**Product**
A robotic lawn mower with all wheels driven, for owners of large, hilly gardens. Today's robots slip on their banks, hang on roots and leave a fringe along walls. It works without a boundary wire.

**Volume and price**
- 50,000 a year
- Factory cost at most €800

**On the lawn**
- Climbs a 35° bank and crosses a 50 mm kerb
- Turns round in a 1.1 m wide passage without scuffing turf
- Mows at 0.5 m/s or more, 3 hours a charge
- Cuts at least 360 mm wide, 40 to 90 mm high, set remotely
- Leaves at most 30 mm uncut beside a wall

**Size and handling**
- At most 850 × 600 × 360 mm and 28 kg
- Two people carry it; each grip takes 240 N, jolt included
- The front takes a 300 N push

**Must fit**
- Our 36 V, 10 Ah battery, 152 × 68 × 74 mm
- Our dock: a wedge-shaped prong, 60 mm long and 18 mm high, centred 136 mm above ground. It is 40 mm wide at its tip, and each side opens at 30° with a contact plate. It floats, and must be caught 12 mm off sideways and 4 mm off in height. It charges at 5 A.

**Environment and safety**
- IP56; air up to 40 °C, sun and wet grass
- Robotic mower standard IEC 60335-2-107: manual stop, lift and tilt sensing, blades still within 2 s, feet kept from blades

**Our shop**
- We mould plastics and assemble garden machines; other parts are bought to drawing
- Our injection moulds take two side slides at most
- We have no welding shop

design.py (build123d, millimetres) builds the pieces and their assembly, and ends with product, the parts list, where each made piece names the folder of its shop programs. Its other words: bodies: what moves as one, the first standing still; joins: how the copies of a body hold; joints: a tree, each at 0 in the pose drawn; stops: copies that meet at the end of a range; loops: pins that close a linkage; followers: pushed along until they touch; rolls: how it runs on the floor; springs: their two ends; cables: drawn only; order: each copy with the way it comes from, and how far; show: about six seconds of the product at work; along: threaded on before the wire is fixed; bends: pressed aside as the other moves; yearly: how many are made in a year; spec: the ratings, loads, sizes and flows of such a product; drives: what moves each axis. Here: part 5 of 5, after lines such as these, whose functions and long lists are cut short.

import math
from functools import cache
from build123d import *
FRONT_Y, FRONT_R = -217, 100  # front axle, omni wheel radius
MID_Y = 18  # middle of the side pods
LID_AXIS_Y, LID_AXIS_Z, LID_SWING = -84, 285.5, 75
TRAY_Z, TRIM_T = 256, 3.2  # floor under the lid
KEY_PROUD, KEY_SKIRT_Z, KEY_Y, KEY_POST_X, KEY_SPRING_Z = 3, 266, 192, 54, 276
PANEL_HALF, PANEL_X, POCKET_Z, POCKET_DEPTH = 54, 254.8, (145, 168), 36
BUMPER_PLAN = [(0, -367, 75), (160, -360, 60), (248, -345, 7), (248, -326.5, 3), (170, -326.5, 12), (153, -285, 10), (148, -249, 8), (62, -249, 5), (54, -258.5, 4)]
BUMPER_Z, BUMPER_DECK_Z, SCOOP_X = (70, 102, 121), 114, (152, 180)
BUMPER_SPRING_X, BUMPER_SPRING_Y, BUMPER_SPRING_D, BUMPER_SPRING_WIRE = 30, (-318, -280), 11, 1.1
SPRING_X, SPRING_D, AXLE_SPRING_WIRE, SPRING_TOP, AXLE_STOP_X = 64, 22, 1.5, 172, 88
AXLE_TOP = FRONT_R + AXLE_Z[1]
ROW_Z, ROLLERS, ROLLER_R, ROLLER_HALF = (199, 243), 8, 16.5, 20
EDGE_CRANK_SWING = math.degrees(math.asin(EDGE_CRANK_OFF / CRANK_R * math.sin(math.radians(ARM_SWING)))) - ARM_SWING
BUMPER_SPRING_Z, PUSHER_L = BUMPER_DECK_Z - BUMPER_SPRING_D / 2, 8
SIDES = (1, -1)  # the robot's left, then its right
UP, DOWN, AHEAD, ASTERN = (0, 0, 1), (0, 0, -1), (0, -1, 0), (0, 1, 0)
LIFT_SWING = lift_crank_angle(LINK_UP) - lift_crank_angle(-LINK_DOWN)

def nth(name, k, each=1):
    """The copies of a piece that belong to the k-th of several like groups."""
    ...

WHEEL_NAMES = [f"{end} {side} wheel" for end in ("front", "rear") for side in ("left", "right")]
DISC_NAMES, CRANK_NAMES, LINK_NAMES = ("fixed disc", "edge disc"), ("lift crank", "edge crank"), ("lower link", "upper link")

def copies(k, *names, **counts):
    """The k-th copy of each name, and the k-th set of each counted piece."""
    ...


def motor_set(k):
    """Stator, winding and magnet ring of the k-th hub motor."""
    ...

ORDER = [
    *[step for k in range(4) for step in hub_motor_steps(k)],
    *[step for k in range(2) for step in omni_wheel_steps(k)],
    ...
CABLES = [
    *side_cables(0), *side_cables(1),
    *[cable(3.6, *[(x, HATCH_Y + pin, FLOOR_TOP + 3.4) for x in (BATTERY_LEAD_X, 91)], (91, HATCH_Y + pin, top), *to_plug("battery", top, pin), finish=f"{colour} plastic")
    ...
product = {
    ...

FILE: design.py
    "springs": [
        *[{"copy": f"Axle spring-{k + 1}", "from": ["front axle", (side * SPRING_X, FRONT_Y, AXLE_TOP)], "to": ["chassis", (side * SPRING_X, FRONT_Y, SPRING_TOP)]} for k, side in enumerate(SIDES)],
        *[{"copy": f"Bumper spring-{k + 1}", "from": ["bumper", (side * BUMPER_SPRING_X, BUMPER_SPRING_Y[0], BUMPER_SPRING_Z)], "to": ["chassis", (side * BUMPER_SPRING_X, BUMPER_SPRING_Y[1], BUMPER_SPRING_Z)]} for k, side in enumerate(SIDES)],
        *[{"copy": f"Key spring-{k + 1}", "from": ["chassis", (side * KEY_POST_X, KEY_Y, TRAY_Z)], "to": ["stop key", (side * KEY_POST_X, KEY_Y, KEY_SPRING_Z)]} for k, side in enumerate(SIDES)],
    ],
    "drives": [
        *[{"joint": name, "by": motor_set(k)[::2], "rated": (5, 6.7)[k // 2], "peak": 11, "speed": 430} for k, name in enumerate(WHEEL_NAMES)],  # 38.7 degrees ask 6.2 N m of each rear wheel
        *[{"joint": name, "by": copies(k, "Blade motor", "Blade motor shaft"), "rated": 0.4, "peak": 0.8, "speed": 16800} for k, name in enumerate(DISC_NAMES)],
        *[{"joint": name, "by": copies(k, "Gearmotor", "Gearmotor shaft"), "rated": 1.5, "peak": 2.5, "speed": 18, "brake": True} for k, name in enumerate(CRANK_NAMES)],  # the brake is their self-locking worm
    ],
    "rolls": {"along": AHEAD, "wheels": [*[[WHEEL_NAMES[k], *nth("Roller tread", k, 2 * ROLLERS)] for k in range(2)], *[[WHEEL_NAMES[k + 2], *nth("Tyre", k)] for k in range(2)]]},
    "cables": CABLES,
    "order": ORDER,
    "show": [
        {"light": True, "seconds": 0.3},
        {"move": {"lid": LID_SWING}, "seconds": 0.7},
        {"move": {"lid": 0, "lift crank": -0.8 * LIFT_SWING}, "seconds": 1.2},
        {"move": {"roll": 300, "fixed disc": 1080, "edge disc": -1080}, "seconds": 1.5, "steady": True},
        {"move": {"roll": 600, "fixed disc": 2160, "edge disc": -2160, "edge crank": 2 * EDGE_CRANK_SWING}, "seconds": 1.5, "steady": True},
        {"move": {"roll": 0, "lift crank": 0, "edge crank": 0}, "seconds": 1.5},
    ],
    "spec": {"size": [532, 740, 325], "grams": 23900, "volts": 36, "ip": 56, "run_hours": 3,
             "loads": [{"on": "Side panel-1", "newtons": 240, "way": UP, "at": (PANEL_X - POCKET_DEPTH / 2, MID_Y, POCKET_Z[1])},  # carried, with a jolt
                       {"on": "Bumper-1", "newtons": 300, "way": ASTERN, "at": (0, BUMPER_PLAN[0][1] + 2, BUMPER_Z[1])}]},
}
